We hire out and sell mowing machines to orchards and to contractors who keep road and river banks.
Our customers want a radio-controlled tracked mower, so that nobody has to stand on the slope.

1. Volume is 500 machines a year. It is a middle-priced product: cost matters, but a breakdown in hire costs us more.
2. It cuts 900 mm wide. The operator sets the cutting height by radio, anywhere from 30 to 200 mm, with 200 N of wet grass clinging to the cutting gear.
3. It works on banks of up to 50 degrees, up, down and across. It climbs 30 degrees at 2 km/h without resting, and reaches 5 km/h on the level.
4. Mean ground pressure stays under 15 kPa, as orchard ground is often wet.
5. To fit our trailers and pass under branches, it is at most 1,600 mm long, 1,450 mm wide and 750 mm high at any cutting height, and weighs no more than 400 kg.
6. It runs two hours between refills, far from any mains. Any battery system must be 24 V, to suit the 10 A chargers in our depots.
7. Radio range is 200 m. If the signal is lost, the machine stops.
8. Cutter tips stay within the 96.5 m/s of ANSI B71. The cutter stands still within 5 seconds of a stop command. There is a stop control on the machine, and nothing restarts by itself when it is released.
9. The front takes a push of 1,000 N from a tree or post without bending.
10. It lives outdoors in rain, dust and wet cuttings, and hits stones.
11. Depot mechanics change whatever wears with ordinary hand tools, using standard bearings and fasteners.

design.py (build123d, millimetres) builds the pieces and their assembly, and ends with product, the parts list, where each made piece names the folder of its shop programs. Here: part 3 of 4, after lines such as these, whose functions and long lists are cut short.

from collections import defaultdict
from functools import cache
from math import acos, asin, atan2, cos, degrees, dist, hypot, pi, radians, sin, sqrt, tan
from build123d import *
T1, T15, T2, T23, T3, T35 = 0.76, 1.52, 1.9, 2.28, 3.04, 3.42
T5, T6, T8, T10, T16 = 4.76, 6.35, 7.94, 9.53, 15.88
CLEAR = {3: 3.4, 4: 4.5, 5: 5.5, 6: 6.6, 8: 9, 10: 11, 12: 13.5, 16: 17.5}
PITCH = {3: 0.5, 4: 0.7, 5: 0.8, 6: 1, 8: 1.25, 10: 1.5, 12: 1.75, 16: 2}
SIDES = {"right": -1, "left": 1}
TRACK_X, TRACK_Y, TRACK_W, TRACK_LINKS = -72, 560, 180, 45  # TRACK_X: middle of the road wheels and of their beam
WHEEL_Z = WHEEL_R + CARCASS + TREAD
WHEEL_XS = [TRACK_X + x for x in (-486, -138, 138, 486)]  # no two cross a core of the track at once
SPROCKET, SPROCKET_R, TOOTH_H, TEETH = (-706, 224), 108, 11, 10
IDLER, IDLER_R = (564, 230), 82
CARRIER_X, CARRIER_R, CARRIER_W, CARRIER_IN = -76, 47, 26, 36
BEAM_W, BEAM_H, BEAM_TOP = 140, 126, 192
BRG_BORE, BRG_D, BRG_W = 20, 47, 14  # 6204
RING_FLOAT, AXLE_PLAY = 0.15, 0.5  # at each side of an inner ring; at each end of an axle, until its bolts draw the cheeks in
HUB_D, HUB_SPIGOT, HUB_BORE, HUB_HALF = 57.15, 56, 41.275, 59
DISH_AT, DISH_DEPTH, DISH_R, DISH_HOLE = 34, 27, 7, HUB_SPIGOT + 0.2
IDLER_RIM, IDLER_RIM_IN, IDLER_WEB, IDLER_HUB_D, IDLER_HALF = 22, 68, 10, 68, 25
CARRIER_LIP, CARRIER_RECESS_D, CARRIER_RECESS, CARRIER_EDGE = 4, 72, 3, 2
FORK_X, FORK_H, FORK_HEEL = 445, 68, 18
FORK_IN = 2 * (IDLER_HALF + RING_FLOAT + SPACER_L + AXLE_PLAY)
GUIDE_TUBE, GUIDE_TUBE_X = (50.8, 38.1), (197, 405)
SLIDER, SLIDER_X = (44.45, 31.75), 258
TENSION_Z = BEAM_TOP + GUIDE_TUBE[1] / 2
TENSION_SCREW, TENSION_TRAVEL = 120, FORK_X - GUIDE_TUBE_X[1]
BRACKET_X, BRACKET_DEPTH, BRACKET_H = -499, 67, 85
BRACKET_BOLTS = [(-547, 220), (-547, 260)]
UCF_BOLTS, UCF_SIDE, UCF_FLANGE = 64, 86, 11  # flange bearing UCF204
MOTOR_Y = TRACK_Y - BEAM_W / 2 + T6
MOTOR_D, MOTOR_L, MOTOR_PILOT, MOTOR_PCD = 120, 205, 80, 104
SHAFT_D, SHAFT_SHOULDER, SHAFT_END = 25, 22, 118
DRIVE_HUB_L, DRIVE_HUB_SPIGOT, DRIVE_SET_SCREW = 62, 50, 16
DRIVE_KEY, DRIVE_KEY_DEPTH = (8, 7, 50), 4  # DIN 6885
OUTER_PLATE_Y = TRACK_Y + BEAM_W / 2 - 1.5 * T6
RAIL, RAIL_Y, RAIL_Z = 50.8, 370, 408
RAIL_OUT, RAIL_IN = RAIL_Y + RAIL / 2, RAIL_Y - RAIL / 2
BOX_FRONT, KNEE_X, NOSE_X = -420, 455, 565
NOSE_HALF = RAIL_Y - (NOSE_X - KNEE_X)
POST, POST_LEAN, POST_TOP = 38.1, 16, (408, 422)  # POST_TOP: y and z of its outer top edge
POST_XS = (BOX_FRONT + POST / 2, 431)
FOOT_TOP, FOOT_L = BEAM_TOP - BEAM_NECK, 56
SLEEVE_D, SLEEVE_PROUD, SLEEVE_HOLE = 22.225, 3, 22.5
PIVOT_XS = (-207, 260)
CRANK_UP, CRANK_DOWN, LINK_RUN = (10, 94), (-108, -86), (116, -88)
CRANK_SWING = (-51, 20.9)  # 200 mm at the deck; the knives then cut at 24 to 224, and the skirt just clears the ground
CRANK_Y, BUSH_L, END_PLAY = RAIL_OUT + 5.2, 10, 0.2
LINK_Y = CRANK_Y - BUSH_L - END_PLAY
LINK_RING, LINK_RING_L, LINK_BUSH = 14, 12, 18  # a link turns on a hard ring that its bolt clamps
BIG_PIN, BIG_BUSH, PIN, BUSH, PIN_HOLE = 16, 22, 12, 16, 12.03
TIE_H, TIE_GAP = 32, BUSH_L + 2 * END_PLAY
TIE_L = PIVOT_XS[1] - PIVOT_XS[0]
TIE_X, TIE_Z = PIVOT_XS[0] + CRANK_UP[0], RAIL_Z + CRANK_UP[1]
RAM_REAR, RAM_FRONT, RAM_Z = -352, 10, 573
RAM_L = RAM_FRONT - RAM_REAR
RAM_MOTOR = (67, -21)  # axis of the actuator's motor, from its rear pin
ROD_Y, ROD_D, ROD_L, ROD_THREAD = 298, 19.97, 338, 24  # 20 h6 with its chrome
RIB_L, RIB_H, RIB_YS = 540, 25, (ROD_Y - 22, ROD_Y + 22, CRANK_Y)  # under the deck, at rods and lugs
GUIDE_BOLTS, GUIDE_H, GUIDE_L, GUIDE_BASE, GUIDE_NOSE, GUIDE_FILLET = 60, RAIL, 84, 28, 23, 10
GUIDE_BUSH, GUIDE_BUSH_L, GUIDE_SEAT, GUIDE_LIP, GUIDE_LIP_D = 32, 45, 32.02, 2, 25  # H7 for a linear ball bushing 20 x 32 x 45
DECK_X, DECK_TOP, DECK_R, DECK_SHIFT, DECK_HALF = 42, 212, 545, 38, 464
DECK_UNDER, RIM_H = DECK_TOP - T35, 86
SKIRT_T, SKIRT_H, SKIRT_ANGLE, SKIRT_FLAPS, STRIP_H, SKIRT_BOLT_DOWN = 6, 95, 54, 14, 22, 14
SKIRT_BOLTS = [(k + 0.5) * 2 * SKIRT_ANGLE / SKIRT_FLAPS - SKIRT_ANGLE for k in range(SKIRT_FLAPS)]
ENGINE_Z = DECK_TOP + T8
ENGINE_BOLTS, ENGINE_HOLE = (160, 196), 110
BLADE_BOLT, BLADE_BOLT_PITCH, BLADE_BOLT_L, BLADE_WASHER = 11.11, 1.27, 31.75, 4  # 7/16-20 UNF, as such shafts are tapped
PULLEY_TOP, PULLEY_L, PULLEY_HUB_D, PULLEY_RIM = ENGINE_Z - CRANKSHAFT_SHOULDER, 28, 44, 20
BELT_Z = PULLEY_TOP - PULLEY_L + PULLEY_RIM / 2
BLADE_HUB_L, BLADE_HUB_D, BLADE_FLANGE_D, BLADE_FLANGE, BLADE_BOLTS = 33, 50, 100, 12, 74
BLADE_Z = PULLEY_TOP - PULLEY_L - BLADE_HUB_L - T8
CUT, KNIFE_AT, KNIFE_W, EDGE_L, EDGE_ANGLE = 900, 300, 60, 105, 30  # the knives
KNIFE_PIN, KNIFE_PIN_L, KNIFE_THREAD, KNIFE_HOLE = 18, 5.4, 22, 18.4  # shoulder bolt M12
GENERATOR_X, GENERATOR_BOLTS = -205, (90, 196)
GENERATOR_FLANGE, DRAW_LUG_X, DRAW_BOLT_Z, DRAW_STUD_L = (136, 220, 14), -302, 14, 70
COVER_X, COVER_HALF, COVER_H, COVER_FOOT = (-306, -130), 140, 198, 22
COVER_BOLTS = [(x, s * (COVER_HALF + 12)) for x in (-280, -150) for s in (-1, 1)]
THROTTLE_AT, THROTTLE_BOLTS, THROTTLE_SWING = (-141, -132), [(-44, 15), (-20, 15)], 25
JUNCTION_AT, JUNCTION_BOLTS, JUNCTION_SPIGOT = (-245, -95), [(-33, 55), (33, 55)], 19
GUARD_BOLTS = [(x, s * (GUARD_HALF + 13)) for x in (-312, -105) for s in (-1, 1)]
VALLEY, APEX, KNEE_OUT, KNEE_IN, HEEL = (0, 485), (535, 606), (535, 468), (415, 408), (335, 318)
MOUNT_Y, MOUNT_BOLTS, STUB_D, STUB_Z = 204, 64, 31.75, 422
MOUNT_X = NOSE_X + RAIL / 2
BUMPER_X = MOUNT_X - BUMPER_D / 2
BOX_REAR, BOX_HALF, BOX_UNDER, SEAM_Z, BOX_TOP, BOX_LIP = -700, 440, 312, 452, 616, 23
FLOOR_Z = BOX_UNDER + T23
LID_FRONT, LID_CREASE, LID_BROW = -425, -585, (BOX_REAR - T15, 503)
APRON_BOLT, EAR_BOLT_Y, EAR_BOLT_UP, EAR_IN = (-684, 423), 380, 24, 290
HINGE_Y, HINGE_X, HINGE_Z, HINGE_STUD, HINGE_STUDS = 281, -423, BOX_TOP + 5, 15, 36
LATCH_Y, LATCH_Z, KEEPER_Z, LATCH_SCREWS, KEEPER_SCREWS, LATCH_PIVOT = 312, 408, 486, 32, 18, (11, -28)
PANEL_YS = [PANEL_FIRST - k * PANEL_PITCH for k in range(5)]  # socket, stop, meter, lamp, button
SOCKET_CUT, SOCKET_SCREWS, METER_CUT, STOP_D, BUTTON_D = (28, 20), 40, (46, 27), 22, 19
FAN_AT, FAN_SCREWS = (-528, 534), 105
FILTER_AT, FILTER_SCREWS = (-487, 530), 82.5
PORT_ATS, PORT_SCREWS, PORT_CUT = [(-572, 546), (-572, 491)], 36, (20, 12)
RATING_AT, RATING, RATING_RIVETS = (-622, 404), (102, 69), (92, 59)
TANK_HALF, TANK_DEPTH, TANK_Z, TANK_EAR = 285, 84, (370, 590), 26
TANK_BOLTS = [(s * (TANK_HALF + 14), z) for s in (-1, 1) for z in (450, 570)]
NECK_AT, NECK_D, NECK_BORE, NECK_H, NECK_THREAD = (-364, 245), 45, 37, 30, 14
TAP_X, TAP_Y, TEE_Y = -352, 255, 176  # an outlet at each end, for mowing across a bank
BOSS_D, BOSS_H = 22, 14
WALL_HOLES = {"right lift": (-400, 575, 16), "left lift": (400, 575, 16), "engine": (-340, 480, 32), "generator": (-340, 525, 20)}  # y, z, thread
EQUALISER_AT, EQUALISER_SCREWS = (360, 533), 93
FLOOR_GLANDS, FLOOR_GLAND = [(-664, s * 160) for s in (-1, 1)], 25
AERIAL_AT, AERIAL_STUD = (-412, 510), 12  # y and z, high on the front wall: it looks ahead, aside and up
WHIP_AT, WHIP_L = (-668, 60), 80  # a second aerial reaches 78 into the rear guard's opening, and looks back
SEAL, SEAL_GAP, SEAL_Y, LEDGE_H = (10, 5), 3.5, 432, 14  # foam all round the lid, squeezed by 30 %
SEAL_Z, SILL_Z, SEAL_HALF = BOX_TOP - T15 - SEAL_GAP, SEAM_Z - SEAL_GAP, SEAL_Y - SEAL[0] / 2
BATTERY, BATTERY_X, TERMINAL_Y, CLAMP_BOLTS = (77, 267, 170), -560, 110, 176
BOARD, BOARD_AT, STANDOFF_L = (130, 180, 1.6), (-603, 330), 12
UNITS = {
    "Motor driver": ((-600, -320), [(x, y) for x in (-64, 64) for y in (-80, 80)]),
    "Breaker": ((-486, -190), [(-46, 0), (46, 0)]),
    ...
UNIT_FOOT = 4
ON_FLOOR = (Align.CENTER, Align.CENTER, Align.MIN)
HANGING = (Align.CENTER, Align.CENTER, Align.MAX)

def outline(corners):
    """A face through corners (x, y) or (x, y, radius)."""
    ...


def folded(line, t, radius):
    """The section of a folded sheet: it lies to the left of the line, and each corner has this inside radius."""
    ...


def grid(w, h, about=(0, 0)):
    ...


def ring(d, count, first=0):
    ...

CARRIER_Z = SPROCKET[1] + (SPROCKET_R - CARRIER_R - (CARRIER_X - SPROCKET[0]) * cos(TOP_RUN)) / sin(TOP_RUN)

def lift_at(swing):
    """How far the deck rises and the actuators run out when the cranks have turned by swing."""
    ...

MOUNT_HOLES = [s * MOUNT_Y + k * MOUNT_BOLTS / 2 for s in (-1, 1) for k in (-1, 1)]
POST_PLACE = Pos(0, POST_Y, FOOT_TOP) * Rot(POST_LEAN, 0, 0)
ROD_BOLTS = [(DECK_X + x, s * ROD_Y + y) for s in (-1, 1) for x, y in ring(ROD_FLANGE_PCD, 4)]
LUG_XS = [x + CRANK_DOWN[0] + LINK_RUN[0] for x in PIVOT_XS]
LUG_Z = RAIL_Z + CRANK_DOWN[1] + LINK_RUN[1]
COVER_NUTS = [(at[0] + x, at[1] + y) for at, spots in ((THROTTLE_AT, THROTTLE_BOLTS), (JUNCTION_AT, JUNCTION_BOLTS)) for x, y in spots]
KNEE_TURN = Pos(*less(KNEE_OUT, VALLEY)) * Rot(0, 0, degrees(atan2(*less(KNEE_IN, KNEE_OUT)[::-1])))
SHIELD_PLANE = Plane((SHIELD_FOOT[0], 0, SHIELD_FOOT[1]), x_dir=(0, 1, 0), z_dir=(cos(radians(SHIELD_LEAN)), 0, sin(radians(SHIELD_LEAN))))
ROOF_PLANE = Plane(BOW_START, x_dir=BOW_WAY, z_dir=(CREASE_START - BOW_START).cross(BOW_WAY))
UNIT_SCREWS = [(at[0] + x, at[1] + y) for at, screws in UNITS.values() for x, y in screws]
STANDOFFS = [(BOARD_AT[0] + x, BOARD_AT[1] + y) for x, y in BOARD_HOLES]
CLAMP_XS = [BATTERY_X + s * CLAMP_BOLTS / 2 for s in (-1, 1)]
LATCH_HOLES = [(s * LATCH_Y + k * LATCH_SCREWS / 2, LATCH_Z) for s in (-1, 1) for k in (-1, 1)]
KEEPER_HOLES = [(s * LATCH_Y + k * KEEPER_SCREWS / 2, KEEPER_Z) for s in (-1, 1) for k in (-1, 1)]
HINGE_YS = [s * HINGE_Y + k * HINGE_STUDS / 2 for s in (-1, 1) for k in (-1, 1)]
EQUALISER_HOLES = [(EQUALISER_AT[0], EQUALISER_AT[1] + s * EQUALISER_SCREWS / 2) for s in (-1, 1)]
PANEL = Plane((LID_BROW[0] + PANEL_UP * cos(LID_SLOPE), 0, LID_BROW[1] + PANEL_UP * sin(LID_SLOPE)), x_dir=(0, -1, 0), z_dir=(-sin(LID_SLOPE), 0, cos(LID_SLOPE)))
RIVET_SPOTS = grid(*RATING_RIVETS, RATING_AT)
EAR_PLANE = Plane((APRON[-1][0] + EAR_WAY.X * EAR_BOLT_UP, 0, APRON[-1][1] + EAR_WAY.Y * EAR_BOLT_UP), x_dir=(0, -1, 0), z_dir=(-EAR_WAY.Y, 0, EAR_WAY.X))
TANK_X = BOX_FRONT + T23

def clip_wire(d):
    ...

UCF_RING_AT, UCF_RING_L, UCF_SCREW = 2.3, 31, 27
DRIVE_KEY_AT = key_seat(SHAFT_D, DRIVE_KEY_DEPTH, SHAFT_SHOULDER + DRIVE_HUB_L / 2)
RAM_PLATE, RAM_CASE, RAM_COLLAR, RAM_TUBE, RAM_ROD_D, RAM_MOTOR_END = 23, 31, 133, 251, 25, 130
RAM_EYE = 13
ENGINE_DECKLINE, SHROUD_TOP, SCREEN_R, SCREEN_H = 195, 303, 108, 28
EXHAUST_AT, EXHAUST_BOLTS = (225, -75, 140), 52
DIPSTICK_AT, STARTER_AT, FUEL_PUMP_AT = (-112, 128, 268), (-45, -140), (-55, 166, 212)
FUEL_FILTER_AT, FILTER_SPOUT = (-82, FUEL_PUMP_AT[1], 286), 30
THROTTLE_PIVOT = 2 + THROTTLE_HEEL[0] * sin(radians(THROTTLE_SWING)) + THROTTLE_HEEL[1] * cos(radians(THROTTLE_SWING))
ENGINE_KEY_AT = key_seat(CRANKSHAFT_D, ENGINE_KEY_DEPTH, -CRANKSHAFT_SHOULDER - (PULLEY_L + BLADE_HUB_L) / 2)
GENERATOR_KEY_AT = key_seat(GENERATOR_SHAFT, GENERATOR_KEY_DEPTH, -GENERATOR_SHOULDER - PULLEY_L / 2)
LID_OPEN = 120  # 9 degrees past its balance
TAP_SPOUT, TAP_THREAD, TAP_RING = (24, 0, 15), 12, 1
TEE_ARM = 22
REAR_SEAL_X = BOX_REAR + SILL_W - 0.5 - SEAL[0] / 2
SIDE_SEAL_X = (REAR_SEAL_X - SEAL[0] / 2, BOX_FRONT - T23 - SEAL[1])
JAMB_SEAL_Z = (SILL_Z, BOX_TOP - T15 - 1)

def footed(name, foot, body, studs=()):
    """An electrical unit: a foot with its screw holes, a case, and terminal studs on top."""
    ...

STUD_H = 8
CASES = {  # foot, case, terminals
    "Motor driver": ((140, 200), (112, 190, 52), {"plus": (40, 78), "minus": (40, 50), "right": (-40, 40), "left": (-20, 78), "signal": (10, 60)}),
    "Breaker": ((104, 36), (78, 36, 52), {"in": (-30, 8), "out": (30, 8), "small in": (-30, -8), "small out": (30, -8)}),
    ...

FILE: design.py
@cache
def make_unit(name):
    foot, body, studs = CASES[name]
    with BuildPart() as case:
        add(footed(name, foot, body, studs.values()))
        with Locations((0, 0, body[2])):
            if name == "Motor driver":
                with Locations((0, -40)), GridLocations(0, 12, 1, 8):
                    Box(100, 4, 12, align=ON_FLOOR)
            elif name == "Regulator":
                with Locations((0, 2)), GridLocations(10, 0, 7, 1):
                    Box(3, 36, 10, align=ON_FLOOR)
            elif name == "Breaker":
                Box(40, 34, 16, align=ON_FLOOR)
                Box(8, 28, 28, align=ON_FLOOR)
    return case.part


EQUALISER_DEPTH, EQUALISER_STUDS = 22, {"plus": (12, -22), "middle": (0, 0), "minus": (-12, 22)}


@cache
def make_equaliser():
    """Its foot is z = 0, with y upward."""
    with BuildPart() as case:
        with BuildSketch():
            RectangleRounded(42, EQUALISER_SCREWS + 14, 4)
            with Locations(ring(EQUALISER_SCREWS, 2, 90)):
                Circle(CLEAR[4] / 2, mode=Mode.SUBTRACT)
        extrude(amount=2)
        Box(42, 70, EQUALISER_DEPTH, align=ON_FLOOR)
        with Locations([(x, y, EQUALISER_DEPTH) for x, y in EQUALISER_STUDS.values()]):
            Cylinder(3, STUD_H, align=ON_FLOOR)
    return case.part


FAN_DEPTH = 25


@cache
def make_fan():
    with BuildPart() as fan:
        with BuildSketch():
            RectangleRounded(119, 119, 7)
            Circle(57, mode=Mode.SUBTRACT)
            Circle(21)
            with PolarLocations(38, 7):
                Rectangle(42, 9, rotation=25)
            with Locations(grid(FAN_SCREWS, FAN_SCREWS)):
                Circle(CLEAR[4] / 2, mode=Mode.SUBTRACT)
        extrude(amount=FAN_DEPTH)
        Cylinder(57, 4, align=ON_FLOOR, mode=Mode.SUBTRACT)
    return fan.part


@cache
def make_filter_grille():
    with BuildPart() as grille:
        with BuildSketch():
            RectangleRounded(98, 98, 6)
        extrude(amount=3)
        extrude(Pos(0, 0, 3) * outline([(x, y, 28) for x, y in ring(86 * sqrt(2), 4, 45)]), 4)
        with BuildSketch():
            with GridLocations(6, 0, 13, 1):
                Rectangle(3.5, 80)
            RectangleRounded(80, 80, 23, mode=Mode.INTERSECT)
            with Locations(grid(FILTER_SCREWS, FILTER_SCREWS)):
                Circle(CLEAR[4] / 2)
        extrude(amount=7, mode=Mode.SUBTRACT)
    return grille.part


def panel_socket(plate, screws, cut, depth):
    with BuildPart() as socket:
        with BuildSketch():
            SlotOverall(screws + 10, 12)
            RectangleRounded(*plate, 3)
            with Locations(ring(screws, 2)):
                Circle(CLEAR[3] / 2, mode=Mode.SUBTRACT)
        extrude(amount=3)
        with BuildSketch():
            RectangleRounded(cut[0] - 0.6, cut[1] - 0.6, 1.5)
        extrude(amount=-depth)
    return socket.part


PANEL_DEPTH = 26


@cache
def make_charge_socket():
    with BuildPart() as socket:
        add(panel_socket((32, 24), SOCKET_SCREWS, SOCKET_CUT, PANEL_DEPTH))
        with BuildSketch(Plane.XY.offset(3)):
            Polygon((-12, -8), (12, -8), (12, 3), (7, 8), (-7, 8), (-12, 3), align=None)
            with Locations((-7, -2), (7, -2), (0, 2)):
                Rectangle(2, 4, mode=Mode.SUBTRACT)
        extrude(amount=-16, mode=Mode.SUBTRACT)
    return socket.part


@cache
def make_fuse_holder():
    with BuildPart() as holder:
        add(panel_socket((26, 20), PORT_SCREWS, PORT_CUT, PANEL_DEPTH))
        Box(25, 17, 8, align=ON_FLOOR)  # flap
        with Locations((0, 11, 6)):
            Cylinder(3.5, 26, rotation=(0, 90, 0))
    return holder.part


@cache
def make_meter():
    w, h = METER_CUT
    with BuildPart() as meter:
        Box(w + 6, h + 6, 2.5, align=ON_FLOOR)
        with Locations((0, 0, 2.5)):
            Box(w - 8, h - 8, 1, mode=Mode.SUBTRACT)
        Box(w - 0.4, h - 0.4, PANEL_DEPTH, align=HANGING)
        Cylinder(4 / 2, PANEL_DEPTH + 11, align=HANGING)
    return meter.part


@cache
def make_meter_bracket():
    half, deep = METER_CUT[1] / 2 + 3, PANEL_DEPTH + 1 - T15
    with BuildPart() as bracket:
        extrude(Plane.YZ * folded([(-half, 0), (-half, deep), (half, deep), (half, 0)], 1.5, 1.5), 7, both=True)
        Hole(CLEAR[4] / 2)
    return bracket.part


@cache
def make_panel_button():
    with BuildPart() as button:
        Cylinder(12.5, 2.5, align=ON_FLOOR)
        chamfer(button.edges().sort_by(Axis.Z)[-1], 1.2)
        Cylinder(8, 3.5, align=ON_FLOOR)
        Cylinder(BUTTON_D / 2, PANEL_DEPTH, align=HANGING)
    return button.part


STOP_LEGEND, STOP_BLOCK = 2, 42


@cache
def make_stop_button():
    with BuildPart() as button:
        with BuildSketch(Plane.XZ):
            add(outline([(0, -16), (STOP_D / 2, -16), (STOP_D / 2, 0), (14.5, 0), (14.5, 12), (12, 13), (12, 24), (20, 28), (20, 35, 3), (0, 38)]))
        revolve(axis=Axis.Z)
    return button.part


@cache
def make_stop_contact():
    with BuildPart() as block:
        Cylinder(15, 18, align=ON_FLOOR)
        with Locations((0, 0, 16)):
            Box(30, 36, STOP_BLOCK - 16, align=ON_FLOOR)
        Cylinder(STOP_D / 2, 15, align=ON_FLOOR, mode=Mode.SUBTRACT)
    return block.part


# ================================================================ Where each copy goes, in the order of assembly
UP, DOWN, FORE, AFT, LEFT, RIGHT = (0, 0, 1), (0, 0, -1), (1, 0, 0), (-1, 0, 0), (0, 1, 0), (0, -1, 0)
places, bodies = defaultdict(list), defaultdict(list, chassis=[])
# Flange bolts are serrated; screws without a lock nut go in with thread locker.
order, joins, joints, loops, couples, stops, drives = ([] for _ in range(7))


class Stage:
    """Steps of the assembly: the main line, or a group that is built aside."""

    def __init__(self, name=None, body="chassis"):
        self.name, self.body, self.steps = name, body, [] if name else order

    def step(self, copies, way, travel, more):
        self.steps.append({"put": copies, **({"from": [round(v, 6) for v in way], "travel": travel} if way else {}), **more})

    def put(self, piece, at, way=None, travel=80, body=None, **more):
        """One copy, or several that don't touch each other."""
        names = [copy(piece, spot, body or self.body) for spot in (at if isinstance(at, list) else [at])]
        self.step(names, way, travel, more)
        return names if isinstance(at, list) else names[0]

    def unit(self, parts, way=None, travel=80, **more):
        """The parts (piece, place, body) of one bought unit."""
        names = [copy(piece, at, body or self.body) for piece, at, body in parts]
        self.step(names, way, travel, more)
        return names

    def fit(self, group, way=None, travel=80, **more):
        order.append({"group": group.name, "steps": group.steps})
        self.step(["@" + group.name], way, travel, more)


def copy(piece, at, body):
    places[piece].append(at)
    bodies[body].append(name := f"{piece}-{len(places[piece])}")
    return name


def join(how, first, *others):
    joins.extend([first, other, how] for other in others)


def hinge(name, on, moves, at, axis=LEFT, **more):
    joints.append({"name": name, "type": "hinge", "on": on, "moves": moves, "at": list(at), "axis": list(axis), **more})


def facing(point, way, x_dir=None):
    """A place whose z points this way."""
    return Plane(point, x_dir=x_dir or (LEFT if abs(way[0]) > 0.5 else FORE), z_dir=way).location


def upright(x, y, z):
    """A plate that stands along the machine: its x is forward and its y up."""
    return facing((x, y, z), RIGHT)


def back(way):
    return tuple(-v for v in way)


def bolt(stage, piece, points, way, travel=50, body=None):
    """Screws or nuts that come from this way and seat at these points."""
    return stage.put(piece, [facing(p, way) for p in points], way, travel, body)


def bearing(stage, at, way, shaft_body, hub_body):
    return stage.unit([("Bearing inner ring", at, shaft_body), ("Bearing outer ring", at, hub_body)], way, 70)


main = Stage()

def track_frame(side, s):
    """The beam, with all that is welded to it."""
    y, out, group = s * TRACK_Y, (0, s, 0), Stage(f"{side} track frame")
    beam = group.put("Track beam", Pos(TRACK_X, y, BEAM_TOP) * Rot(0, 0, 90 - 90 * s))
    bracket = group.put("Drive bracket", Pos(BRACKET_X, y, BEAM_TOP), UP)
    plate = group.put("Motor plate", upright(SPROCKET[0], s * (MOTOR_Y + T8 / 2), SPROCKET[1]), UP, 160)
    post = group.put("Carrier post", Pos(CARRIER_X, y, BEAM_TOP), UP)
    shaft = group.put("Carrier axle", facing((CARRIER_X, y, CARRIER_Z), out), out, 140)
    tube = group.put("Guide tube", facing((GUIDE_TUBE_X[0], y, TENSION_Z), FORE), UP)
    end = Stage(f"{side} screw plate")
    cap = end.put("Screw plate", facing((GUIDE_TUBE_X[0] - T8, y, TENSION_Z), FORE))
    join("weld", cap, end.put("Tension nut", facing((GUIDE_TUBE_X[0], y, TENSION_Z), FORE), FORE))
    group.fit(end, AFT, 40)
    feet = group.put("Post foot", [facing((x, y - s * BEAM_W / 2, FOOT_TOP - POST / 2), back(out), UP) for x in POST_XS], back(out))
    posts = group.put("Post", [Pos(x, 0, 0) * Rot(0, 0, 90 - 90 * s) * POST_PLACE for x in POST_XS], UP)
    join("weld", beam, bracket, post, tube, *feet)
    for pair in ((bracket, plate), (post, shaft), (tube, cap), *zip(feet, posts)):
        join("weld", *pair)
    main.fit(group, *((out, 100) if s > 0 else ()))
    return {"posts": posts, "guide tube": tube}


def top_frame(tracks):
    group = Stage("top frame")
    nose = group.put("Front rail", Pos(NOSE_X, 0, RAIL_Z) * Rot(0, 0, -90))
    join("weld", nose, *group.put("Crush sleeve", [facing((MOUNT_X, y, RAIL_Z), AFT) for y in MOUNT_HOLES], FORE))
    rails = []
    for side, s in SIDES.items():
        out, flip = (0, s, 0), Pos(0, 0, RAIL_Z) * Rot(90 - 90 * s, 0, 0)
        corner = group.put("Corner rail", flip * Pos((KNEE_X + NOSE_X) / 2, (RAIL_Y + NOSE_HALF) / 2) * Rot(0, 0, -45), UP)
        rail = group.put("Side rail", flip * Pos(BOX_FRONT, RAIL_Y), UP)
        sleeves = group.put("Pivot sleeve", [facing((x, s * RAIL_OUT, RAIL_Z), back(out)) for x in PIVOT_XS], out)
        stays = group.put("Crush sleeve", [facing((DECK_X + x, s * RAIL_OUT, RAIL_Z), back(out)) for x, _ in ring(GUIDE_BOLTS, 2)], out)
        bracket = group.put("Actuator bracket", upright(RAM_REAR, s * (RAIL_OUT + T10 / 2), RAM_Z), out)
        join("weld", corner, nose)
        join("weld", rail, corner, bracket, *sleeves, *stays, *tracks[side]["posts"])
        rails.append(rail)
    main.fit(group, UP, 100)
    return rails


def box_shell(rails, tracks):
    group = Stage("box")
    tub = group.put("Box tub", Pos(BOX_FRONT, 0, BOX_UNDER))
    # Nuts and standoffs are pressed into the single sheets, and masked when the frame is coated
    join("press", tub, *bolt(group, "Clinch nut M4", [(x, y, BOX_UNDER) for x, y in UNIT_SCREWS], DOWN, 15))
    join("press", tub, *bolt(group, "Clinch nut M6", [(BOX_FRONT - T23, y, z) for y, z in TANK_BOLTS], AFT, 30))
    join("press", tub, *bolt(group, "Clinch nut M4", [(BOX_REAR + T23, y, z) for y, z in LATCH_HOLES], FORE, 30))
    join("press", tub, *group.put("Standoff", [Pos(x, y, BOX_UNDER) for x, y in STANDOFFS], DOWN, 30))
    tray = group.put("Battery tray", Pos(BATTERY_X, 0, FLOOR_Z), UP, 340)
    ledge = group.put("Seal ledge", Pos(BOX_FRONT - T23, 0, SEAL_Z), AFT, 30)
    walls = {}
    for side, s in SIDES.items():
        wall = Stage(f"{side} box side")
        walls[side] = wall.put(f"Box side {side}", upright(BOX_FRONT, s * (BOX_HALF + T2 / 2), BOX_UNDER))
        join("press", walls[side], *bolt(wall, "Clinch nut M6", [(APRON_BOLT[0], s * BOX_HALF, APRON_BOLT[1])], (0, -s, 0), 30))
        group.fit(wall, (0, s, 0))
        tab = group.put("Guard tab", EAR_PLANE.location * Rot(0, 0, 90 + 90 * s) * Pos(EAR_BOLT_Y, 0), tuple(EAR_PLANE.z_dir))
        join("weld", walls[side], tub, tab)
        join("weld", tracks[side]["posts"][0], walls[side], tub)
    join("weld", tub, tray, ledge, *rails)
    main.fit(group, AFT, 320)
    join("glue", ledge, main.put("Lid seal", Pos(BOX_FRONT - T23 - SEAL[0] / 2, 0, SEAL_Z), UP, 30))
    join("glue", tub, main.put("Lid seal", Pos(REAR_SEAL_X, 0, SILL_Z), UP, 30))
    for side, s in SIDES.items():
        join("glue", tub, main.put("Jamb seal", facing((BOX_FRONT - T23, s * SEAL_Y, sum(JAMB_SEAL_Z) / 2), AFT), AFT, 30))
        join("glue", walls[side], main.put("Side seal", facing((sum(SIDE_SEAL_X) / 2, s * SEAL_Y, SILL_Z), UP, LEFT), UP, 30))
    main.put("Rating plate", upright(RATING_AT[0], -BOX_HALF - T2, RATING_AT[1]), RIGHT, 30)
    bolt(main, "Rivet", [(x, -BOX_HALF - T2 - T1, z) for x, z in RIVET_SPOTS], RIGHT, 30)


def spin_on_axle(group, hub, axle_piece, centre, half, shaft_body):
    """Two bearings, the axle between them, and a spacer at each end. The inner rings slide, so that nothing preloads the balls."""
    at = lambda d, way: facing((centre[0], centre[1] + way[1] * d, centre[2]), way)
    _, first = bearing(group, at(half - BRG_W, LEFT), LEFT, shaft_body, group.body)
    shaft = group.put(axle_piece, at(0, LEFT), RIGHT, 4 * half, shaft_body)
    _, second = bearing(group, at(half - BRG_W, RIGHT), RIGHT, shaft_body, group.body)
    join("press", hub, first, second)
    for way in (LEFT, RIGHT):
        join("press", shaft, group.put("Spacer", at(half + RING_FLOAT, way), way, 30, shaft_body))


def running_gear(side, s, frame):
    y, out, runners = s * TRACK_Y, (0, s, 0), []
    for k, x in enumerate(WHEEL_XS, 1):
        name = f"{side} road wheel {k}"
        group = Stage(name, name)
        hub = group.put("Wheel hub", facing((x, y, WHEEL_Z), LEFT))
        dishes = [group.put("Wheel dish", facing((x, y + way[1] * DISH_AT, WHEEL_Z), way), way) for way in (LEFT, RIGHT)]
        join("weld", hub, *dishes)
        spin_on_axle(group, hub, "Wheel axle", (x, y, WHEEL_Z), HUB_HALF, "chassis")
        main.fit(group, DOWN, 140)
        hinge(name, "chassis", name, (x, y, WHEEL_Z))
        runners.append((name, dishes[0]))
    for way in (LEFT, RIGHT):
        bolt(main, "Flange bolt M10x20", [(x, y + way[1] * BEAM_W / 2, WHEEL_Z) for x in WHEEL_XS], way, 35)

    for which, way in (("outer", out), ("inner", back(out))):
        name = f"{side} {which} carrier"
        at = lambda d: facing((CARRIER_X, y + way[1] * (CARRIER_IN + d), CARRIER_Z), way)
        group = Stage(name, name)
        roller = group.put("Carrier roller", at(0))
        _, outer = bearing(group, at(CARRIER_LIP), way, "chassis", name)
        join("snap", roller, group.put("Circlip", at(CARRIER_LIP + BRG_W), way, 30))
        join("press", roller, outer)
        main.fit(group, way, 50)
        main.put("Axle washer", at(CARRIER_LIP + BRG_W), way, 30)
        main.put("Flange bolt M10x20", at(CARRIER_LIP + BRG_W + 4), way, 35)
        hinge(name, "chassis", name, (CARRIER_X, y, CARRIER_Z))
        runners.append((name, roller))

    fork_body, idler_body, screw_body = f"{side} fork", f"{side} idler", f"{side} tension screw"
    fork = Stage(fork_body, fork_body)
    slider = fork.put("Slider", facing((SLIDER_X, y, TENSION_Z), FORE))
    cap = fork.put("Slider cap", facing((SLIDER_X - T5, y, TENSION_Z), FORE), AFT)
    yoke = fork.put("Fork back", facing((FORK_X, y, TENSION_Z), FORE), FORE)
    join("weld", yoke, *[fork.put("Fork cheek", upright(FORK_X, y + way[1] * (FORK_IN + T6) / 2, TENSION_Z), way) for way in (LEFT, RIGHT)])
    join("weld", slider, cap, yoke)
    group, centre = Stage(idler_body, idler_body), (IDLER[0], y, IDLER[1])
    idler = group.put("Idler", facing(centre, LEFT))
    spin_on_axle(group, idler, "Idler axle", centre, IDLER_HALF, fork_body)
    fork.fit(group, FORE, 130)
    for way in (LEFT, RIGHT):
        bolt(fork, "Flange bolt M10x20", [(IDLER[0], y + way[1] * (FORK_IN / 2 + T6), IDLER[1])], way, 35)
    main.fit(fork, FORE, 240)
    group = Stage(screw_body, screw_body)
    head = (SLIDER_X - T5 - TENSION_SCREW, y, TENSION_Z)
    group.put("Tension screw", facing(head, AFT))
    group.put("Nut M16", facing((GUIDE_TUBE_X[0] - T8, y, TENSION_Z), AFT), FORE, 90)
    main.fit(group, AFT, 80)
    joints.append({"name": screw_body, "type": "screw", "on": "chassis", "moves": screw_body, "at": list(head), "axis": list(FORE), "pitch": PITCH[16],
                   "range": [round((GUIDE_TUBE_X[0] - T8 - SLIDER_X + T5) * 360 / PITCH[16]), 0], "comes_out": True})
    # The track is drawn taut, and ends the range; screw and fork have 40 mm more to take up its stretch
    joints.append({"name": fork_body, "type": "slide", "on": "chassis", "moves": fork_body, "at": [FORK_X, y, TENSION_Z], "axis": list(FORE), "range": [-TENSION_TRAVEL, 0],
                   "after": {screw_body: -360 * TENSION_TRAVEL / PITCH[16]}})
    stops.append({"joint": fork_body, "at": -TENSION_TRAVEL, "between": [yoke, frame["guide tube"]]})
    hinge(idler_body, fork_body, idler_body, centre)
    return runners + [(idler_body, idler)]


def track_drive(side, s):
    name, out = f"{side} sprocket", (0, s, 0)
    centre = lambda d: (SPROCKET[0], s * (MOTOR_Y + d), SPROCKET[1])
    at = lambda d: facing(centre(d), out)
    case, shaft = main.unit([("Gearmotor", at(0), None), ("Gearmotor shaft", at(0), name)], back(out), 190)
    bolt(main, "Flange bolt M8x20", [(SPROCKET[0] + x, s * (MOTOR_Y + T8), SPROCKET[1] + z) for x, z in ring(MOTOR_PCD, 4, 45)], out, 35)
    main.put("Drive key", at(0) * DRIVE_KEY_AT, FORE, 20, name)
    group = Stage(name, name)
    hub = group.put("Sprocket hub", at(SHAFT_SHOULDER))
    wheel = group.put("Sprocket", at(TRACK_Y - MOTOR_Y), out)
    join("weld", wheel, hub)
    join("weld", wheel, group.put("Sprocket ring", at(TRACK_Y - MOTOR_Y + T16 / 2), out))
    main.fit(group, out, 140)
    main.put("Set screw M8", at(SHAFT_SHOULDER + DRIVE_SET_SCREW) * facing((SHAFT_D / 2 - DRIVE_KEY_DEPTH + DRIVE_KEY[1] + 12, 0, 0), FORE), FORE, 25, name)

    group, face = Stage(f"{side} outer bearing"), OUTER_PLATE_Y - T6 / 2
    group.put("Outer plate", upright(SPROCKET[0], s * OUTER_PLATE_Y, SPROCKET[1]))
    seat = facing(centre(face - MOTOR_Y), back(out), UP)
    group.unit([("Flange bearing", seat, None), ("Flange bearing ring", seat * Pos(0, 0, UCF_RING_AT), name)], back(out))
    bolt(group, "Flange bolt M10x30", [(x, s * (face + T6), z) for x, z in grid(UCF_BOLTS, UCF_BOLTS, SPROCKET)], out)
    bolt(group, "Lock nut M10", [(x, s * (face - UCF_FLANGE), z) for x, z in grid(UCF_BOLTS, UCF_BOLTS, SPROCKET)], back(out))
    main.fit(group, out, 80, turn={"at": list(centre(0)), "axis": list(RIGHT), "angle": 50})
    bolt(main, "Flange bolt M10x30", [(x, s * (face + 2 * T6), z) for x, z in BRACKET_BOLTS], out)
    bolt(main, "Lock nut M10", [(x, s * face, z) for x, z in BRACKET_BOLTS], back(out), 22)
    main.put("Set screw M6", seat * facing((BRG_BORE / 2 + 6, 0, UCF_RING_AT + UCF_SCREW), FORE), UP, 20, name)
    hinge(name, "chassis", name, centre(TRACK_Y - MOTOR_Y))
    # The mower tips sideways at 62 degrees and backward at 54 to 57; until tests show a safe margin, banks over 45 are mown across.
    drives.append({"joint": name, "by": [case, shaft], "rated": 130, "peak": 200, "speed": 833, "brake": True})
    return wheel


def link_pivot(stage, point, way, body):
    """A ring, bolted to the tapped plate at this point, and a lock nut behind the plate."""
    at = facing(point, way)
    stage.put("Link ring", at * Pos(0, 0, T8 / 2), way, 25, body)
    stage.put("Flange bolt M10x35", at * Pos(0, 0, T8 / 2 + LINK_RING_L), way, 50, body)
    stage.put("Lock nut M10", at * Rot(180, 0, 0) * Pos(0, 0, T8 / 2), back(way), 25, body)


def deck():
    weldment = Stage("deck weldment", "deck")
    top = weldment.put("Deck top", Pos(DECK_X, 0, DECK_UNDER))
    join("press", top, *bolt(weldment, "Clinch nut M6", [(x, y, DECK_UNDER) for x, y in COVER_BOLTS], DOWN, 30))
    join("press", top, *bolt(weldment, "Clinch nut M6", [(x, y, DECK_TOP) for x, y in GUARD_BOLTS], UP, 30))
    arcs = [Pos(DECK_X, 0, DECK_UNDER - SKIRT_BOLT_DOWN) * Rot(0, 0, turn) * Pos(-DECK_SHIFT, 0) for turn in (0, 180)]
    rims = weldment.put("Deck rim", arcs, DOWN, 100)
    flats = weldment.put("Deck side", [Pos(DECK_X, s * DECK_HALF, DECK_UNDER) * Rot(0, 0, 90 - 90 * s) for s in (-1, 1)], DOWN, 100)
    plate = weldment.put("Engine plate", Pos(DECK_X, 0, DECK_TOP), UP)
    lugs = weldment.put("Deck lug", [upright(x, s * CRANK_Y, LUG_Z) for s in (-1, 1) for x in LUG_XS], UP)
    draw = weldment.put("Draw lug", facing((DRAW_LUG_X, 0, DECK_TOP + DRAW_BOLT_Z), AFT, RIGHT), UP)
    ribs = weldment.put("Deck rib", [upright(DECK_X, s * y, DECK_UNDER) for s in (-1, 1) for y in RIB_YS], DOWN, 100)
    join("weld", top, *rims, *flats, plate, *lugs, draw, *ribs)

    group = Stage("deck", "deck")
    group.fit(weldment)
    for side, s in SIDES.items():
        rod = Stage(f"{side} guide rod", "deck")
        foot = Pos(DECK_X, s * ROD_Y, DECK_TOP)
        join("press", rod.put("Rod flange", foot), rod.put("Guide rod", foot, UP, 50))
        group.fit(rod, UP)
    bolt(group, "Flange bolt M8x25", [(x, y, DECK_TOP + T10) for x, y in ROD_BOLTS], UP)
    bolt(group, "Lock nut M8", [(x, y, DECK_UNDER) for x, y in ROD_BOLTS], DOWN, 100)

    engine = Pos(DECK_X, 0, ENGINE_Z)
    block, crankshaft, *_, strainer = group.unit([
        ("Engine block", engine, None), ("Crankshaft", engine, "blade"), ("Engine shroud", engine, None), ("Engine screen", engine * Pos(0, 0, SHROUD_TOP + 7), None),
        ("Engine air filter", engine * Pos(158, 194, ENGINE_DECKLINE), None), ("Engine oil cap", engine * Pos(DIPSTICK_AT), None),
        ("Engine fuel filter", engine * Pos(FUEL_FILTER_AT), None)], UP, 400)
    bolt(group, "Flange bolt M10x30", [(x, y, DECK_UNDER) for x, y in grid(*ENGINE_BOLTS, (DECK_X, 0))], DOWN, 100)
    join("clamp", strainer, group.put("Hose clip", facing(HOSE_END, AFT), AFT, 20))
    port = ENGINE_AT + EXHAUST_AT
    group.put("Silencer", Pos(port), FORE, 220)
    bolt(group, "Flange bolt M8x20", [port + Vector(x, -8, 0) for x, _ in ring(EXHAUST_BOLTS, 2)], RIGHT, 40)
    stand = Pos(GENERATOR_X, 0, DECK_TOP)
    group.unit([("Generator", stand, None), ("Generator shaft", stand, "generator rotor")], UP, 400)
    bolt(group, "Flange bolt M8x16", [(x, y, DECK_UNDER) for x, y in grid(*GENERATOR_BOLTS, (GENERATOR_X, 0))], DOWN, 100)
    group.put("Draw stud", facing((GENERATOR_X - GENERATOR_FLANGE[0] / 2 + 20 - DRAW_STUD_L, 0, DECK_TOP + DRAW_BOLT_Z), AFT), AFT, 90)
    bolt(group, "Lock nut M8", [(DRAW_LUG_X - T6, 0, DECK_TOP + DRAW_BOLT_Z)], AFT)

    low = PULLEY_TOP - PULLEY_L
    group.put("Engine key", engine * ENGINE_KEY_AT, FORE, 20, "blade")
    group.put("Generator key", stand * GENERATOR_KEY_AT, FORE, 9, "generator rotor")
    driver = group.put("Engine pulley", Pos(DECK_X, 0, low), DOWN, 100, "blade")
    driven = group.put("Generator pulley", Pos(GENERATOR_X, 0, low), DOWN, 100, "generator rotor")
    group.put("Pulley washer", facing((GENERATOR_X, 0, low), DOWN), DOWN, 100, "generator rotor")
    bolt(group, "Flange bolt M6x16", [(GENERATOR_X, 0, low - 2)], DOWN, 100, "generator rotor")
    belt = group.put("Belt", Pos(DECK_X, 0, BELT_Z), in_place="wound")  # an endless belt, laid on with the generator slid forward
    group.put("Belt guard", facing((DECK_X, 0, DECK_UNDER), DOWN), DOWN, 100)
    bolt(group, "Flange bolt M6x10", [(x, y, DECK_UNDER - T15) for x, y in GUARD_BOLTS], DOWN, 100)
    group.put("Blade hub", Pos(DECK_X, 0, BLADE_Z + T8), DOWN, 100, "blade")
    cutter = Stage("cutter", "blade")
    cutter.put("Cutter bar", Pos(DECK_X, 0, BLADE_Z))
    for k, s in enumerate((1, -1), 1):
        x = DECK_X + s * KNIFE_AT
        cutter.put("Knife", Pos(x, 0, BLADE_Z - KNIFE_PIN_L) * Rot(0, 0, 90 - 90 * s), DOWN, 30, f"knife {k}")
        bolt(cutter, "Knife bolt", [(x, 0, BLADE_Z)], DOWN)
        bolt(cutter, "Knife nut", [(x, 0, BLADE_Z + T8)], UP)
    group.fit(cutter, DOWN, 60)
    bolt(group, "Flange bolt M10x20", [(DECK_X + x, y, BLADE_Z) for x, y in ring(BLADE_BOLTS, 2)], DOWN, 50, "blade")
    group.put("Blade washer", facing((DECK_X, 0, BLADE_Z), DOWN), DOWN, 40, "blade")
    bolt(group, "Blade bolt", [(DECK_X, 0, BLADE_Z - BLADE_WASHER)], DOWN, 70, "blade")
    hood = Stage("generator cover", "deck")
    cover = hood.put("Generator cover", Pos(COVER_X[0], 0, DECK_TOP))
    join("press", cover, *bolt(hood, "Clinch nut M6", [(x, y, COVER_TOP - T15) for x, y in COVER_NUTS], DOWN, 30))
    group.fit(hood, UP, 400)
    bolt(group, "Flange bolt M6x10", [(x, y, DECK_TOP + T15) for x, y in COVER_BOLTS], UP, 30)
    group.put("Loom junction", Pos(*JUNCTION_AT, COVER_TOP), UP, 40)
    pivot = (*THROTTLE_AT, COVER_TOP + THROTTLE_PIVOT)
    throttle = group.unit([("Throttle base", Pos(*THROTTLE_AT, COVER_TOP), None), ("Throttle lever", Pos(pivot), "throttle")], UP, 40)
    bolt(group, "Flange bolt M6x10", [(x, y, COVER_TOP + 2) for x, y in COVER_NUTS], UP, 30)

    for arc, way in zip(arcs, (FORE, AFT)):
        group.put("Skirt", arc, way, 60)
        group.put("Skirt strip", arc, way, 60)
        for a in SKIRT_BOLTS:
            for piece, r, side in (("Flange bolt M6x25", DECK_R + SKIRT_T + T3, FORE), ("Lock nut M6", DECK_R - T3, AFT)):
                spot = arc * Rot(0, 0, a) * facing((r, 0, 0), side)
                group.put(piece, spot, tuple(Plane(spot).z_dir), 25)

    for side, s in SIDES.items():
        for end, x, lug_x in zip(("rear", "front"), PIVOT_XS, LUG_XS):
            name, out = f"{side} {end} link", (0, s, 0)
            link = Stage(name, name)
            bar = link.put("Drop link", upright(x + CRANK_DOWN[0], s * LINK_Y, RAIL_Z + CRANK_DOWN[1]))
            join("press", bar, link.put("Bush 14", upright(lug_x, s * LINK_Y + BUSH_L / 2, LUG_Z), RIGHT, 30))
            group.fit(link, UP, 60)
            link_pivot(group, (lug_x, s * CRANK_Y, LUG_Z), back(out), "deck")
    main.fit(group, DOWN, 600)

    joints.append({"name": "deck", "type": "slide", "on": "chassis", "moves": "deck", "at": [DECK_X, 0, DECK_TOP], "axis": list(UP), "range": [round(lift_at(a)[0], 1) for a in CRANK_SWING]})
    hinge("blade", "deck", "blade", (DECK_X, 0, BLADE_Z), DOWN)
    hinge("generator rotor", "deck", "generator rotor", (GENERATOR_X, 0, BELT_Z), DOWN)
    couples.append({"follows": "generator rotor", "drive": "blade", "between": [driven, driver], "belt": belt})
    for k, s in enumerate((1, -1), 1):
        hinge(f"knife {k}", "blade", f"knife {k}", (DECK_X + s * KNIFE_AT, 0, BLADE_Z - KNIFE_PIN_L), DOWN, holds_by="load")
    hinge("throttle", "deck", "throttle", pivot, range=[-THROTTLE_SWING, THROTTLE_SWING], holds_by=throttle)
    stops.extend({"joint": "throttle", "at": s * THROTTLE_SWING, "between": throttle} for s in (-1, 1))
    # The governor is sealed at 2000 rpm: 94 m/s at the knives' tips, within the 96.5 of ANSI B71, 8.4 kW, and 2500 rpm at the generator.
    # Cutter and flywheel, 0.26 kg m2, stop in 4 s against the engine's drag (7 N m) and the generator on its brake resistor (14 N m at first).
    drives.append({"joint": "blade", "by": [block, crankshaft], "rated": 40, "peak": 43, "speed": 12000})


CLEVIS_PINS = {  # diameter, length, and from under the head to the clip
    "Pivot pin": (BIG_PIN, 75, BUSH_L + 2 * END_PLAY + RAIL + SLEEVE_PROUD + 0.3),
    "Tie pin": (PIN, 28, TIE_GAP + 2 * T5 + 0.3),
    "Rod pin": (PIN, 40, TIE_GAP + 4 * T5 + 0.3),
    "Eye pin": (PIN, 35, 2 * RAM_EYE + 0.3),
}


def pin_up(piece, point, out, body):
    """A clevis pin from the outside, and its R-clip from above."""
    d, _, grip = CLEVIS_PINS[piece]
    at = facing(point, out, DOWN)
    pin = main.put(piece, at, out, 90, body)
    join("snap", pin, main.put(f"R-clip {d}", at * Pos(0, 0, -grip - clip_wire(d) / 2), UP, 45, body))


def lift(side, s):
    y, out = s * CRANK_Y, (0, s, 0)
    group, foot = Stage(f"{side} guide"), Pos(DECK_X, s * ROD_Y, RAIL_Z - GUIDE_H / 2) * Rot(0, 0, 90 - 90 * s)
    block = group.put("Guide block", foot)
    group.put("Guide bush", foot * Pos(0, 0, GUIDE_LIP), UP, 60)
    join("snap", block, group.put("Guide circlip", foot * Pos(0, 0, GUIDE_LIP + GUIDE_BUSH_L), UP, 30))
    main.fit(group, UP, 220)
    bolt(main, "Flange bolt M8x70", [(DECK_X + k * GUIDE_BOLTS / 2, s * RAIL_OUT, RAIL_Z) for k in (-1, 1)], out, 90)
    bolt(main, "Rod nut", [(DECK_X, s * ROD_Y, DECK_TOP + ROD_L)], UP, 50, "deck")

    for end, x, lug_x in zip(("rear", "front"), PIVOT_XS, LUG_XS):
        name, link = f"{side} {end} crank", f"{side} {end} link"
        group = Stage(name, name)
        crank = group.put("Crank", upright(x, y, RAIL_Z))
        for piece, (dx, dz) in (("Bush 16", (0, 0)), ("Bush 12", CRANK_UP), ("Bush 14", CRANK_DOWN)):
            join("press", crank, group.put(piece, upright(x + dx, y + BUSH_L / 2, RAIL_Z + dz), RIGHT, 30))
        main.fit(group, out, 60)
        pin_up("Pivot pin", (x, y + s * (BUSH_L / 2 + END_PLAY), RAIL_Z), out, "chassis")
        knee = (x + CRANK_DOWN[0], y, RAIL_Z + CRANK_DOWN[1])
        link_pivot(main, (knee[0], s * LINK_Y, knee[2]), out, link)
        hinge(name, "chassis", name, (x, y, RAIL_Z))
        hinge(link, name, link, knee)
        loops.append({"between": [link, "deck"], "at": [lug_x, s * LINK_Y, LUG_Z], "axis": list(LEFT)})

    tie, case, ram = f"{side} tie bar", f"{side} actuator", f"{side} ram"
    group = Stage(tie, tie)
    cap = group.put("Tie cap", Pos(TIE_X + TIE_L / 2, y, TIE_Z + TIE_H / 2))
    for way in (LEFT, RIGHT):
        bar = group.put("Tie bar", upright(TIE_X, y + way[1] * (TIE_GAP + T5) / 2, TIE_Z), way)
        join("weld", bar, cap)
        join("weld", bar, group.put("Tie lug", upright(RAM_FRONT, y + way[1] * (TIE_GAP + 3 * T5) / 2, RAM_Z), way))
    main.fit(group, UP, 100)
    for x in (TIE_X, TIE_X + TIE_L):
        pin_up("Tie pin", (x, y + s * (TIE_GAP / 2 + T5), TIE_Z), out, tie)
    hinge(tie, f"{side} rear crank", tie, (TIE_X, y, TIE_Z))
    loops.append({"between": [tie, f"{side} front crank"], "at": [TIE_X + TIE_L, y, TIE_Z], "axis": list(LEFT)})

    eye = Pos(RAM_REAR, y, RAM_Z) * Rot(90 + 90 * s, 0, 0)  # both are the same part: the left one lies upside down
    housing, rod, *_ = main.unit([
        ("Actuator case", eye, case), ("Actuator rod", eye * Pos(RAM_L, 0), ram), ("Actuator eye", eye, case), ("Actuator tube", eye, case),
        ("Actuator motor cap", eye * facing((RAM_MOTOR[0], RAM_MOTOR_END, RAM_MOTOR[1]), LEFT), case)], UP, 140)
    pin_up("Eye pin", (RAM_REAR, y + s * RAM_EYE, RAM_Z), out, case)
    pin_up("Rod pin", (RAM_FRONT, y + s * (TIE_GAP / 2 + 2 * T5), RAM_Z), out, tie)
    hinge(case, "chassis", case, (RAM_REAR, y, RAM_Z))
    joints.append({"name": ram, "type": "slide", "on": case, "moves": ram, "at": [RAM_FRONT, y, RAM_Z], "axis": list(FORE), "range": [round(lift_at(a)[1], 1) for a in CRANK_SWING]})
    loops.append({"between": [ram, tie], "at": [RAM_FRONT, y, RAM_Z], "axis": list(LEFT)})
    drives.append({"joint": ram, "by": [housing, rod], "rated": 4000, "peak": 4000, "speed": 8, "brake": True})


def electrics():
    for name, (at, _) in UNITS.items():
        main.put(name, Pos(*at, FLOOR_Z), UP, 340)
    bolt(main, "Screw M4x10", [(x, y, FLOOR_Z + UNIT_FOOT) for x, y in UNIT_SCREWS], UP, 340)
    main.put("Relay board", Pos(*BOARD_AT, BOX_UNDER + STANDOFF_L), UP, 340)
    bolt(main, "Screw M3x8", [(x, y, BOX_UNDER + STANDOFF_L + BOARD[2]) for x, y in STANDOFFS], UP, 340)
    for k in (-1, 1):
        main.put("Battery", Pos(BATTERY_X + k * (BATTERY[0] + 0.2) / 2, 0, FLOOR_Z + T15), UP, 340)
    main.put("Battery clamp", Pos(BATTERY_X, 0, BATTERY_TOP), UP, 170)
    main.put("Clamp rod", [Pos(x, 0, BATTERY_TOP + 13) for x in CLAMP_XS], UP, 340)
    bolt(main, "Lock nut M6", [(x, 0, BOX_UNDER) for x in CLAMP_XS], DOWN, 30)
    bolt(main, "Lock nut M6", [(x, 0, BATTERY_TOP + T2) for x in CLAMP_XS], UP, 40)
    bolt(main, "Gland M25", [(x, y, BOX_UNDER) for x, y in FLOOR_GLANDS], DOWN, 30)
    bolt(main, "Gland nut M25", [(x, y, FLOOR_Z) for x, y in FLOOR_GLANDS], UP, 340)
    for name, (y, z, d) in WALL_HOLES.items():
        at = facing((BOX_FRONT, y, z), FORE)
        if name == "engine":
            main.unit([("Loom socket", at, None), ("Loom plug", at, None)], FORE, 20)
        else:
            main.put(f"Gland M{d}", at, FORE, 20)
        bolt(main, f"Gland nut M{d}", [(BOX_FRONT - T23, y, z)], AFT, 30)
    bolt(main, "Aerial", [(BOX_FRONT, *AERIAL_AT)], FORE, 20)
    bolt(main, "Aerial nut", [(BOX_FRONT - T23, *AERIAL_AT)], AFT, 30)
    bolt(main, "Whip aerial", [(*WHIP_AT, BOX_UNDER)], DOWN, 30)
    bolt(main, "Aerial nut", [(*WHIP_AT, FLOOR_Z)], UP, 340)
    main.put("Equaliser", EQUALISER_PLACE, AFT, 30)
    bolt(main, "Screw M4x12", [(BOX_FRONT, y, z) for y, z in EQUALISER_HOLES], FORE, 30)
    bolt(main, "Lock nut M4", [(BOX_FRONT - T23 - 2, y, z) for y, z in EQUALISER_HOLES], AFT, 30)

def lid():
    group, normal = Stage("lid", "lid"), tuple(PANEL.z_dir)
    shell = group.put("Lid", Pos(LID_FRONT, 0, BOX_TOP))
    cheeks = [group.put(f"Lid side {side}", upright(LID_FRONT, s * (BOX_HALF + T2 / 2), BOX_TOP), (0, s, 0)) for side, s in SIDES.items()]
    join("weld", shell, *cheeks)
    socket, stop, meter, lamp, button = [PANEL.location * Pos(-y, 0) for y in PANEL_YS]
    inside = Pos(0, 0, -T15) * Rot(180, 0, 0)
    group.put("Charge socket", socket, normal)
    group.put("Screw M3x10", [socket * Pos(x, 0, 3) for x, _ in ring(SOCKET_SCREWS, 2)], normal)
    group.put("Lock nut M3", [socket * Pos(x, 0) * inside for x, _ in ring(SOCKET_SCREWS, 2)], back(normal))
    group.put("Stop legend", stop, normal)
    group.put("Stop button", stop * Pos(0, 0, STOP_LEGEND), normal)
    group.put("Stop contact", stop * inside, back(normal))
    group.put("Meter", meter, normal)
    group.put("Meter bracket", meter * inside, back(normal))
    group.put("Lock nut M4", meter * inside * Pos(0, 0, PANEL_DEPTH + 2.5 - T15), back(normal))
    group.put("Lamp", lamp, normal)
    group.put("Power button", button, normal)
    group.put("Button nut", [lamp * inside, button * inside], back(normal))

    wall = BOX_HALF + T2
    group.put("Fan", facing((FAN_AT[0], -BOX_HALF, FAN_AT[1]), LEFT), LEFT)
    bolt(group, "Screw M4x35", [(x, -wall, z) for x, z in grid(FAN_SCREWS, FAN_SCREWS, FAN_AT)], RIGHT)
    bolt(group, "Lock nut M4", [(x, FAN_DEPTH - BOX_HALF, z) for x, z in grid(FAN_SCREWS, FAN_SCREWS, FAN_AT)], LEFT)
    group.put("Filter grille", facing((FILTER_AT[0], wall, FILTER_AT[1]), LEFT), LEFT)
    bolt(group, "Screw M4x12", [(x, wall + 3, z) for x, z in grid(FILTER_SCREWS, FILTER_SCREWS, FILTER_AT)], LEFT)
    bolt(group, "Lock nut M4", [(x, BOX_HALF, z) for x, z in grid(FILTER_SCREWS, FILTER_SCREWS, FILTER_AT)], RIGHT)
    group.put("Fuse holder", [facing((x, wall, z), LEFT, AFT) for x, z in PORT_ATS], LEFT)
    port_screws = [(x + dx, z) for x, z in PORT_ATS for dx, _ in ring(PORT_SCREWS, 2)]
    bolt(group, "Screw M3x10", [(x, wall + 3, z) for x, z in port_screws], LEFT)
    bolt(group, "Lock nut M3", [(x, BOX_HALF, z) for x, z in port_screws], RIGHT)
    group.put("Latch keeper", [facing((LID_BROW[0], s * LATCH_Y, KEEPER_Z), AFT, RIGHT) for s in SIDES.values()], AFT)
    bolt(group, "Screw M4x10", [(LID_BROW[0] - 2, y, z) for y, z in KEEPER_HOLES], AFT)
    bolt(group, "Lock nut M4", [(LID_BROW[0] + T15, y, z) for y, z in KEEPER_HOLES], FORE, 25)
    for s in SIDES.values():
        at = Pos(HINGE_X, s * HINGE_Y, HINGE_Z)
        leaves = group.unit([("Hinge fixed leaf", at, "chassis"), ("Hinge moving leaf", at, None)], UP)
    bolt(group, "Lock nut M5", [(HINGE_X - HINGE_STUD, y, BOX_TOP - T15) for y in HINGE_YS], DOWN)
    main.fit(group, UP, 200)
    bolt(main, "Lock nut M5", [(HINGE_X + HINGE_STUD, y, BOX_TOP - T23) for y in HINGE_YS], DOWN, 25)

    main.put("Rear guard", Pos(BOX_FRONT, 0, BOX_UNDER), AFT, 100)
    for s in SIDES.values():
        bolt(main, "Flange bolt M6x12", [(APRON_BOLT[0], s * (wall + T15), APRON_BOLT[1])], (0, s, 0), 30)
    main.put("Flange bolt M6x10", [EAR_PLANE.location * Pos(s * EAR_BOLT_Y, 0, T15) for s in SIDES.values()], tuple(EAR_PLANE.z_dir), 30)
    for side, s in SIDES.items():
        name, at = f"{side} latch", facing((BOX_REAR - T15, s * LATCH_Y, LATCH_Z), AFT, RIGHT)
        pair = main.unit([("Latch base", at, None), ("Latch lever", at, name)], AFT, 40)
        hinge(name, "chassis", name, (BOX_REAR - T15 - LATCH_PIVOT[0], s * LATCH_Y, LATCH_Z + LATCH_PIVOT[1]), RIGHT, range=[0, 49], holds_by=pair)
    bolt(main, "Screw M4x10", [(BOX_REAR - T15 - 2, y, z) for y, z in LATCH_HOLES], AFT)
    hinge("lid", "chassis", "lid", (HINGE_X, 0, HINGE_Z), range=[0, LID_OPEN], after={f"{side} latch": 45 for side in SIDES}, holds_by=leaves)
    stops.append({"joint": "lid", "at": LID_OPEN, "between": leaves})


def tank():
    group = Stage("tank")
    plate = group.put("Tank back", facing((TANK_X, 0, TANK_Z[0]), FORE))
    shell = group.put("Tank shell", Pos(TANK_X, 0, TANK_Z[0]), FORE)
    for s in SIDES.values():
        end = group.put("Tank end", upright(TANK_X, s * (TANK_HALF + T15 / 2), TANK_Z[0]), (0, s, 0))
        join("weld", end, plate, shell)
    bosses = group.put("Tank boss", [facing((TAP_X, s * TAP_Y, TANK_Z[0]), DOWN) for s in SIDES.values()], DOWN)
    join("weld", shell, plate, group.put("Tank neck", Pos(*NECK_AT, TANK_Z[1]), UP), *bosses)
    for s in SIDES.values():
        inward = (0, -s, 0)
        group.put("Sealing ring", facing((TAP_X, s * TAP_Y, TANK_Z[0] - BOSS_H), DOWN), DOWN)
        tap = group.put("Fuel tap", facing((TAP_X, s * TAP_Y, TANK_Z[0] - BOSS_H - TAP_RING), DOWN, inward), DOWN)
        join("clamp", tap, group.put("Hose clip", facing(tap_spout(s), inward), inward, 20))
    main.fit(group, FORE, 150)
    bolt(main, "Flange bolt M6x12", [(TANK_X, y, z) for y, z in TANK_BOLTS], FORE, 30)
    group = Stage("fuel tee")
    tee = group.put("Fuel tee", Pos(TEE_AT))
    for way in (RIGHT, LEFT, FORE):
        join("clamp", tee, group.put("Hose clip", facing(TEE_AT + Vector(way) * TEE_ARM, way), way, 20))
    main.fit(group, DOWN, 40)
    main.put("Fuel cap", Pos(*NECK_AT, TANK_Z[1] + NECK_H - NECK_THREAD + 2), UP, 40)


def bumper():
    group = Stage("bumper")
    plane = lambda s: facing((BUMPER_X, *VALLEY), (s, 0, 0), (0, s, 0))
    bar = group.put("Bumper bar", plane(1))
    bows = []
    for s in SIDES.values():
        knee = group.put("Bumper knee", plane(s) * KNEE_TURN, FORE)
        bows.append(group.put("Bumper bow", plane(s), FORE))
        join("weld", knee, bar, bows[-1])
    join("weld", *bows)
    stubs = []
    for s in SIDES.values():
        mount = group.put("Bumper mount", facing((MOUNT_X, s * MOUNT_Y, RAIL_Z), FORE), FORE)
        stubs.append(group.put("Bumper stub", Pos(MOUNT_X + T8, s * MOUNT_Y, STUB_Z), FORE))
        join("weld", mount, bar, stubs[-1])
    roof = ROOF_PLANE.location * Pos(0, 0, T2 / 2)
    mirrored = lambda v: (v.X, -v.Y, v.Z)
    twin = Plane(mirrored(roof.position), x_dir=mirrored(ROOF_PLANE.x_dir), z_dir=back(mirrored(ROOF_PLANE.z_dir))).location
    roofs = [group.put("Shield roof", at, FORE) for at in (twin, roof)]
    shield = group.put("Shield", SHIELD_PLANE.location, FORE)
    for bow, sheet in zip(bows, roofs):
        join("weld", sheet, bow, shield)
    join("weld", shield, *stubs)
    main.fit(group, FORE, 150)
    bolt(main, "Flange bolt M8x70", [(NOSE_X - RAIL / 2, y, RAIL_Z) for y in MOUNT_HOLES], AFT, 80)
    bolt(main, "Lock nut M8", [(MOUNT_X + T8, y, RAIL_Z) for y in MOUNT_HOLES], FORE, 20)


BATTERY_TOP = FLOOR_Z + T15 + BATTERY[2]
COVER_TOP = DECK_TOP + COVER_H
EQUALISER_PLACE = facing((BOX_FRONT - T23, *EQUALISER_AT), AFT, RIGHT)
ENGINE_AT = Vector(DECK_X, 0, ENGINE_Z)
TEE_AT = Vector(TAP_X, TEE_Y, TANK_Z[0] - BOSS_H - TAP_RING - TAP_SPOUT[2])
HOSE_END = ENGINE_AT + FUEL_FILTER_AT - (FILTER_SPOUT, 0, 0)


def tap_spout(s):
    return Vector(TAP_X, s * (TAP_Y - TAP_SPOUT[0]), TEE_AT.Z)


def lay_out():
    tracks = {side: track_frame(side, s) for side, s in SIDES.items()}
    box_shell(top_frame(tracks), tracks)
    runners = {side: running_gear(side, s, tracks[side]) for side, s in SIDES.items()}
    electrics()
    sprockets = {side: track_drive(side, s) for side, s in SIDES.items()}
    lid()
    tank()
    deck()
    for side, s in SIDES.items():
        lift(side, s)
    bumper()
    for side, s in SIDES.items():
        track = main.put("Track", Pos(0, s * TRACK_Y, 0), in_place="wound")
        couples.extend({"follows": name, "drive": f"{side} sprocket", "between": [wheel, sprockets[side]], "belt": track} for name, wheel in runners[side])


def copies(piece, shape):
    return [at * shape for at in places[piece]]


# ================================================================ Materials and bought units
S235, S355, DC01, C45, FREE_CUTTING = "mild steel S235", "structural steel S355", "steel DC01", "steel C45", "free-cutting steel 11SMnPb30"
CRMO, SHAFT_STEEL = "alloy steel 42CrMo4", "hardened shaft steel"
BLACK, ZINC, RUBBER, PLASTIC, RED, YELLOW = "#23262d paint", "zinc steel", "black rubber", "#1c1d21 plastic", "#d0262a plastic", "#e6c428 plastic"
GEARMOTOR = "brushless motor 24 V 2000 W 5000 rpm with planetary gearbox 36:1, Hall sensors, spring brake 8 N m and keyed plug"
STROKE = lift_at(CRANK_SWING[1])[1] - lift_at(CRANK_SWING[0])[1]
ACTUATOR = f"linear actuator 24 V 100 W, 4000 N, self-locking, with potentiometer and adjustable limit switches set to a stroke of {STROKE:.0f} mm, IP66"
ENGINE = "four-stroke petrol engine 608 cc 22 hp, vertical shaft 25.4 x 80, governor set to 2000 rpm, with its starter motor 12 V, fuel filter and fuel shut-off solenoid 24 V"
GENERATOR = "permanent-magnet generator, three-phase, 28 V 1500 W at 2500 rpm"
THROTTLE = "throttle and choke control with friction lever, for a Bowden cable"
LOOM_CONNECTOR = "keyed bulkhead connector with bayonet plug and conduit adapter, IP67: 2 poles of 150 A, 4 of 13 A"
BEARING = "ball bearing 6204-2RS C3, 20x47x14"
FLANGE_BEARING = "flange bearing UCF204, locked by set screws"
HINGE = f"torque hinge 60 x 48, 8 N m, with M5 studs and a stop at {LID_OPEN} degrees"
LATCH = "toggle latch, over centre"
FOAM = "self-adhesive EPDM foam strip 10x5"


def made(folder, material, finish, **more):
    return {"folder": folder, "material": material, "finish": finish, **more}


def bought(name, finish, material, grams=None, **more):
    return {"bought": name, "finish": finish, "material": material, **({"grams": grams} if grams else {}), **more}


def tapped(d, start, end, pitch=None):
    return {"male": False, "d": d, "pitch": pitch or PITCH[d], "from": list(start), "to": list(end)}


def threaded(d, start, end, pitch=None, at=(0, 0)):
    return {"male": True, "d": d, "pitch": pitch or PITCH[d], "from": [*at, start], "to": [*at, end]}


def flange_bolt(d, length):
    return bought(f"serrated hexagon flange bolt DIN 6921 M{d}x{length}, 8.8", ZINC, "steel", threads=[threaded(d, 0, -length)])


def hinge_studs(way):
    return [threaded(5, -5, -15, at=(way * HINGE_STUD, s * HINGE_STUDS / 2)) for s in (-1, 1)]


# ================================================================ Cables
PLUS, MINUS, SIGNAL, HOSE = "#c0281e plastic", RUBBER, "#8a8d92 plastic", "#59626b plastic"
MAIN, HEAVY, PHASES, MOTOR_CABLE = 11, 8, 11, 17  # 35 mm2 for 105 C; 16 mm2; 3 x 6 mm2; 3 x 16 mm2 with Hall and brake cores
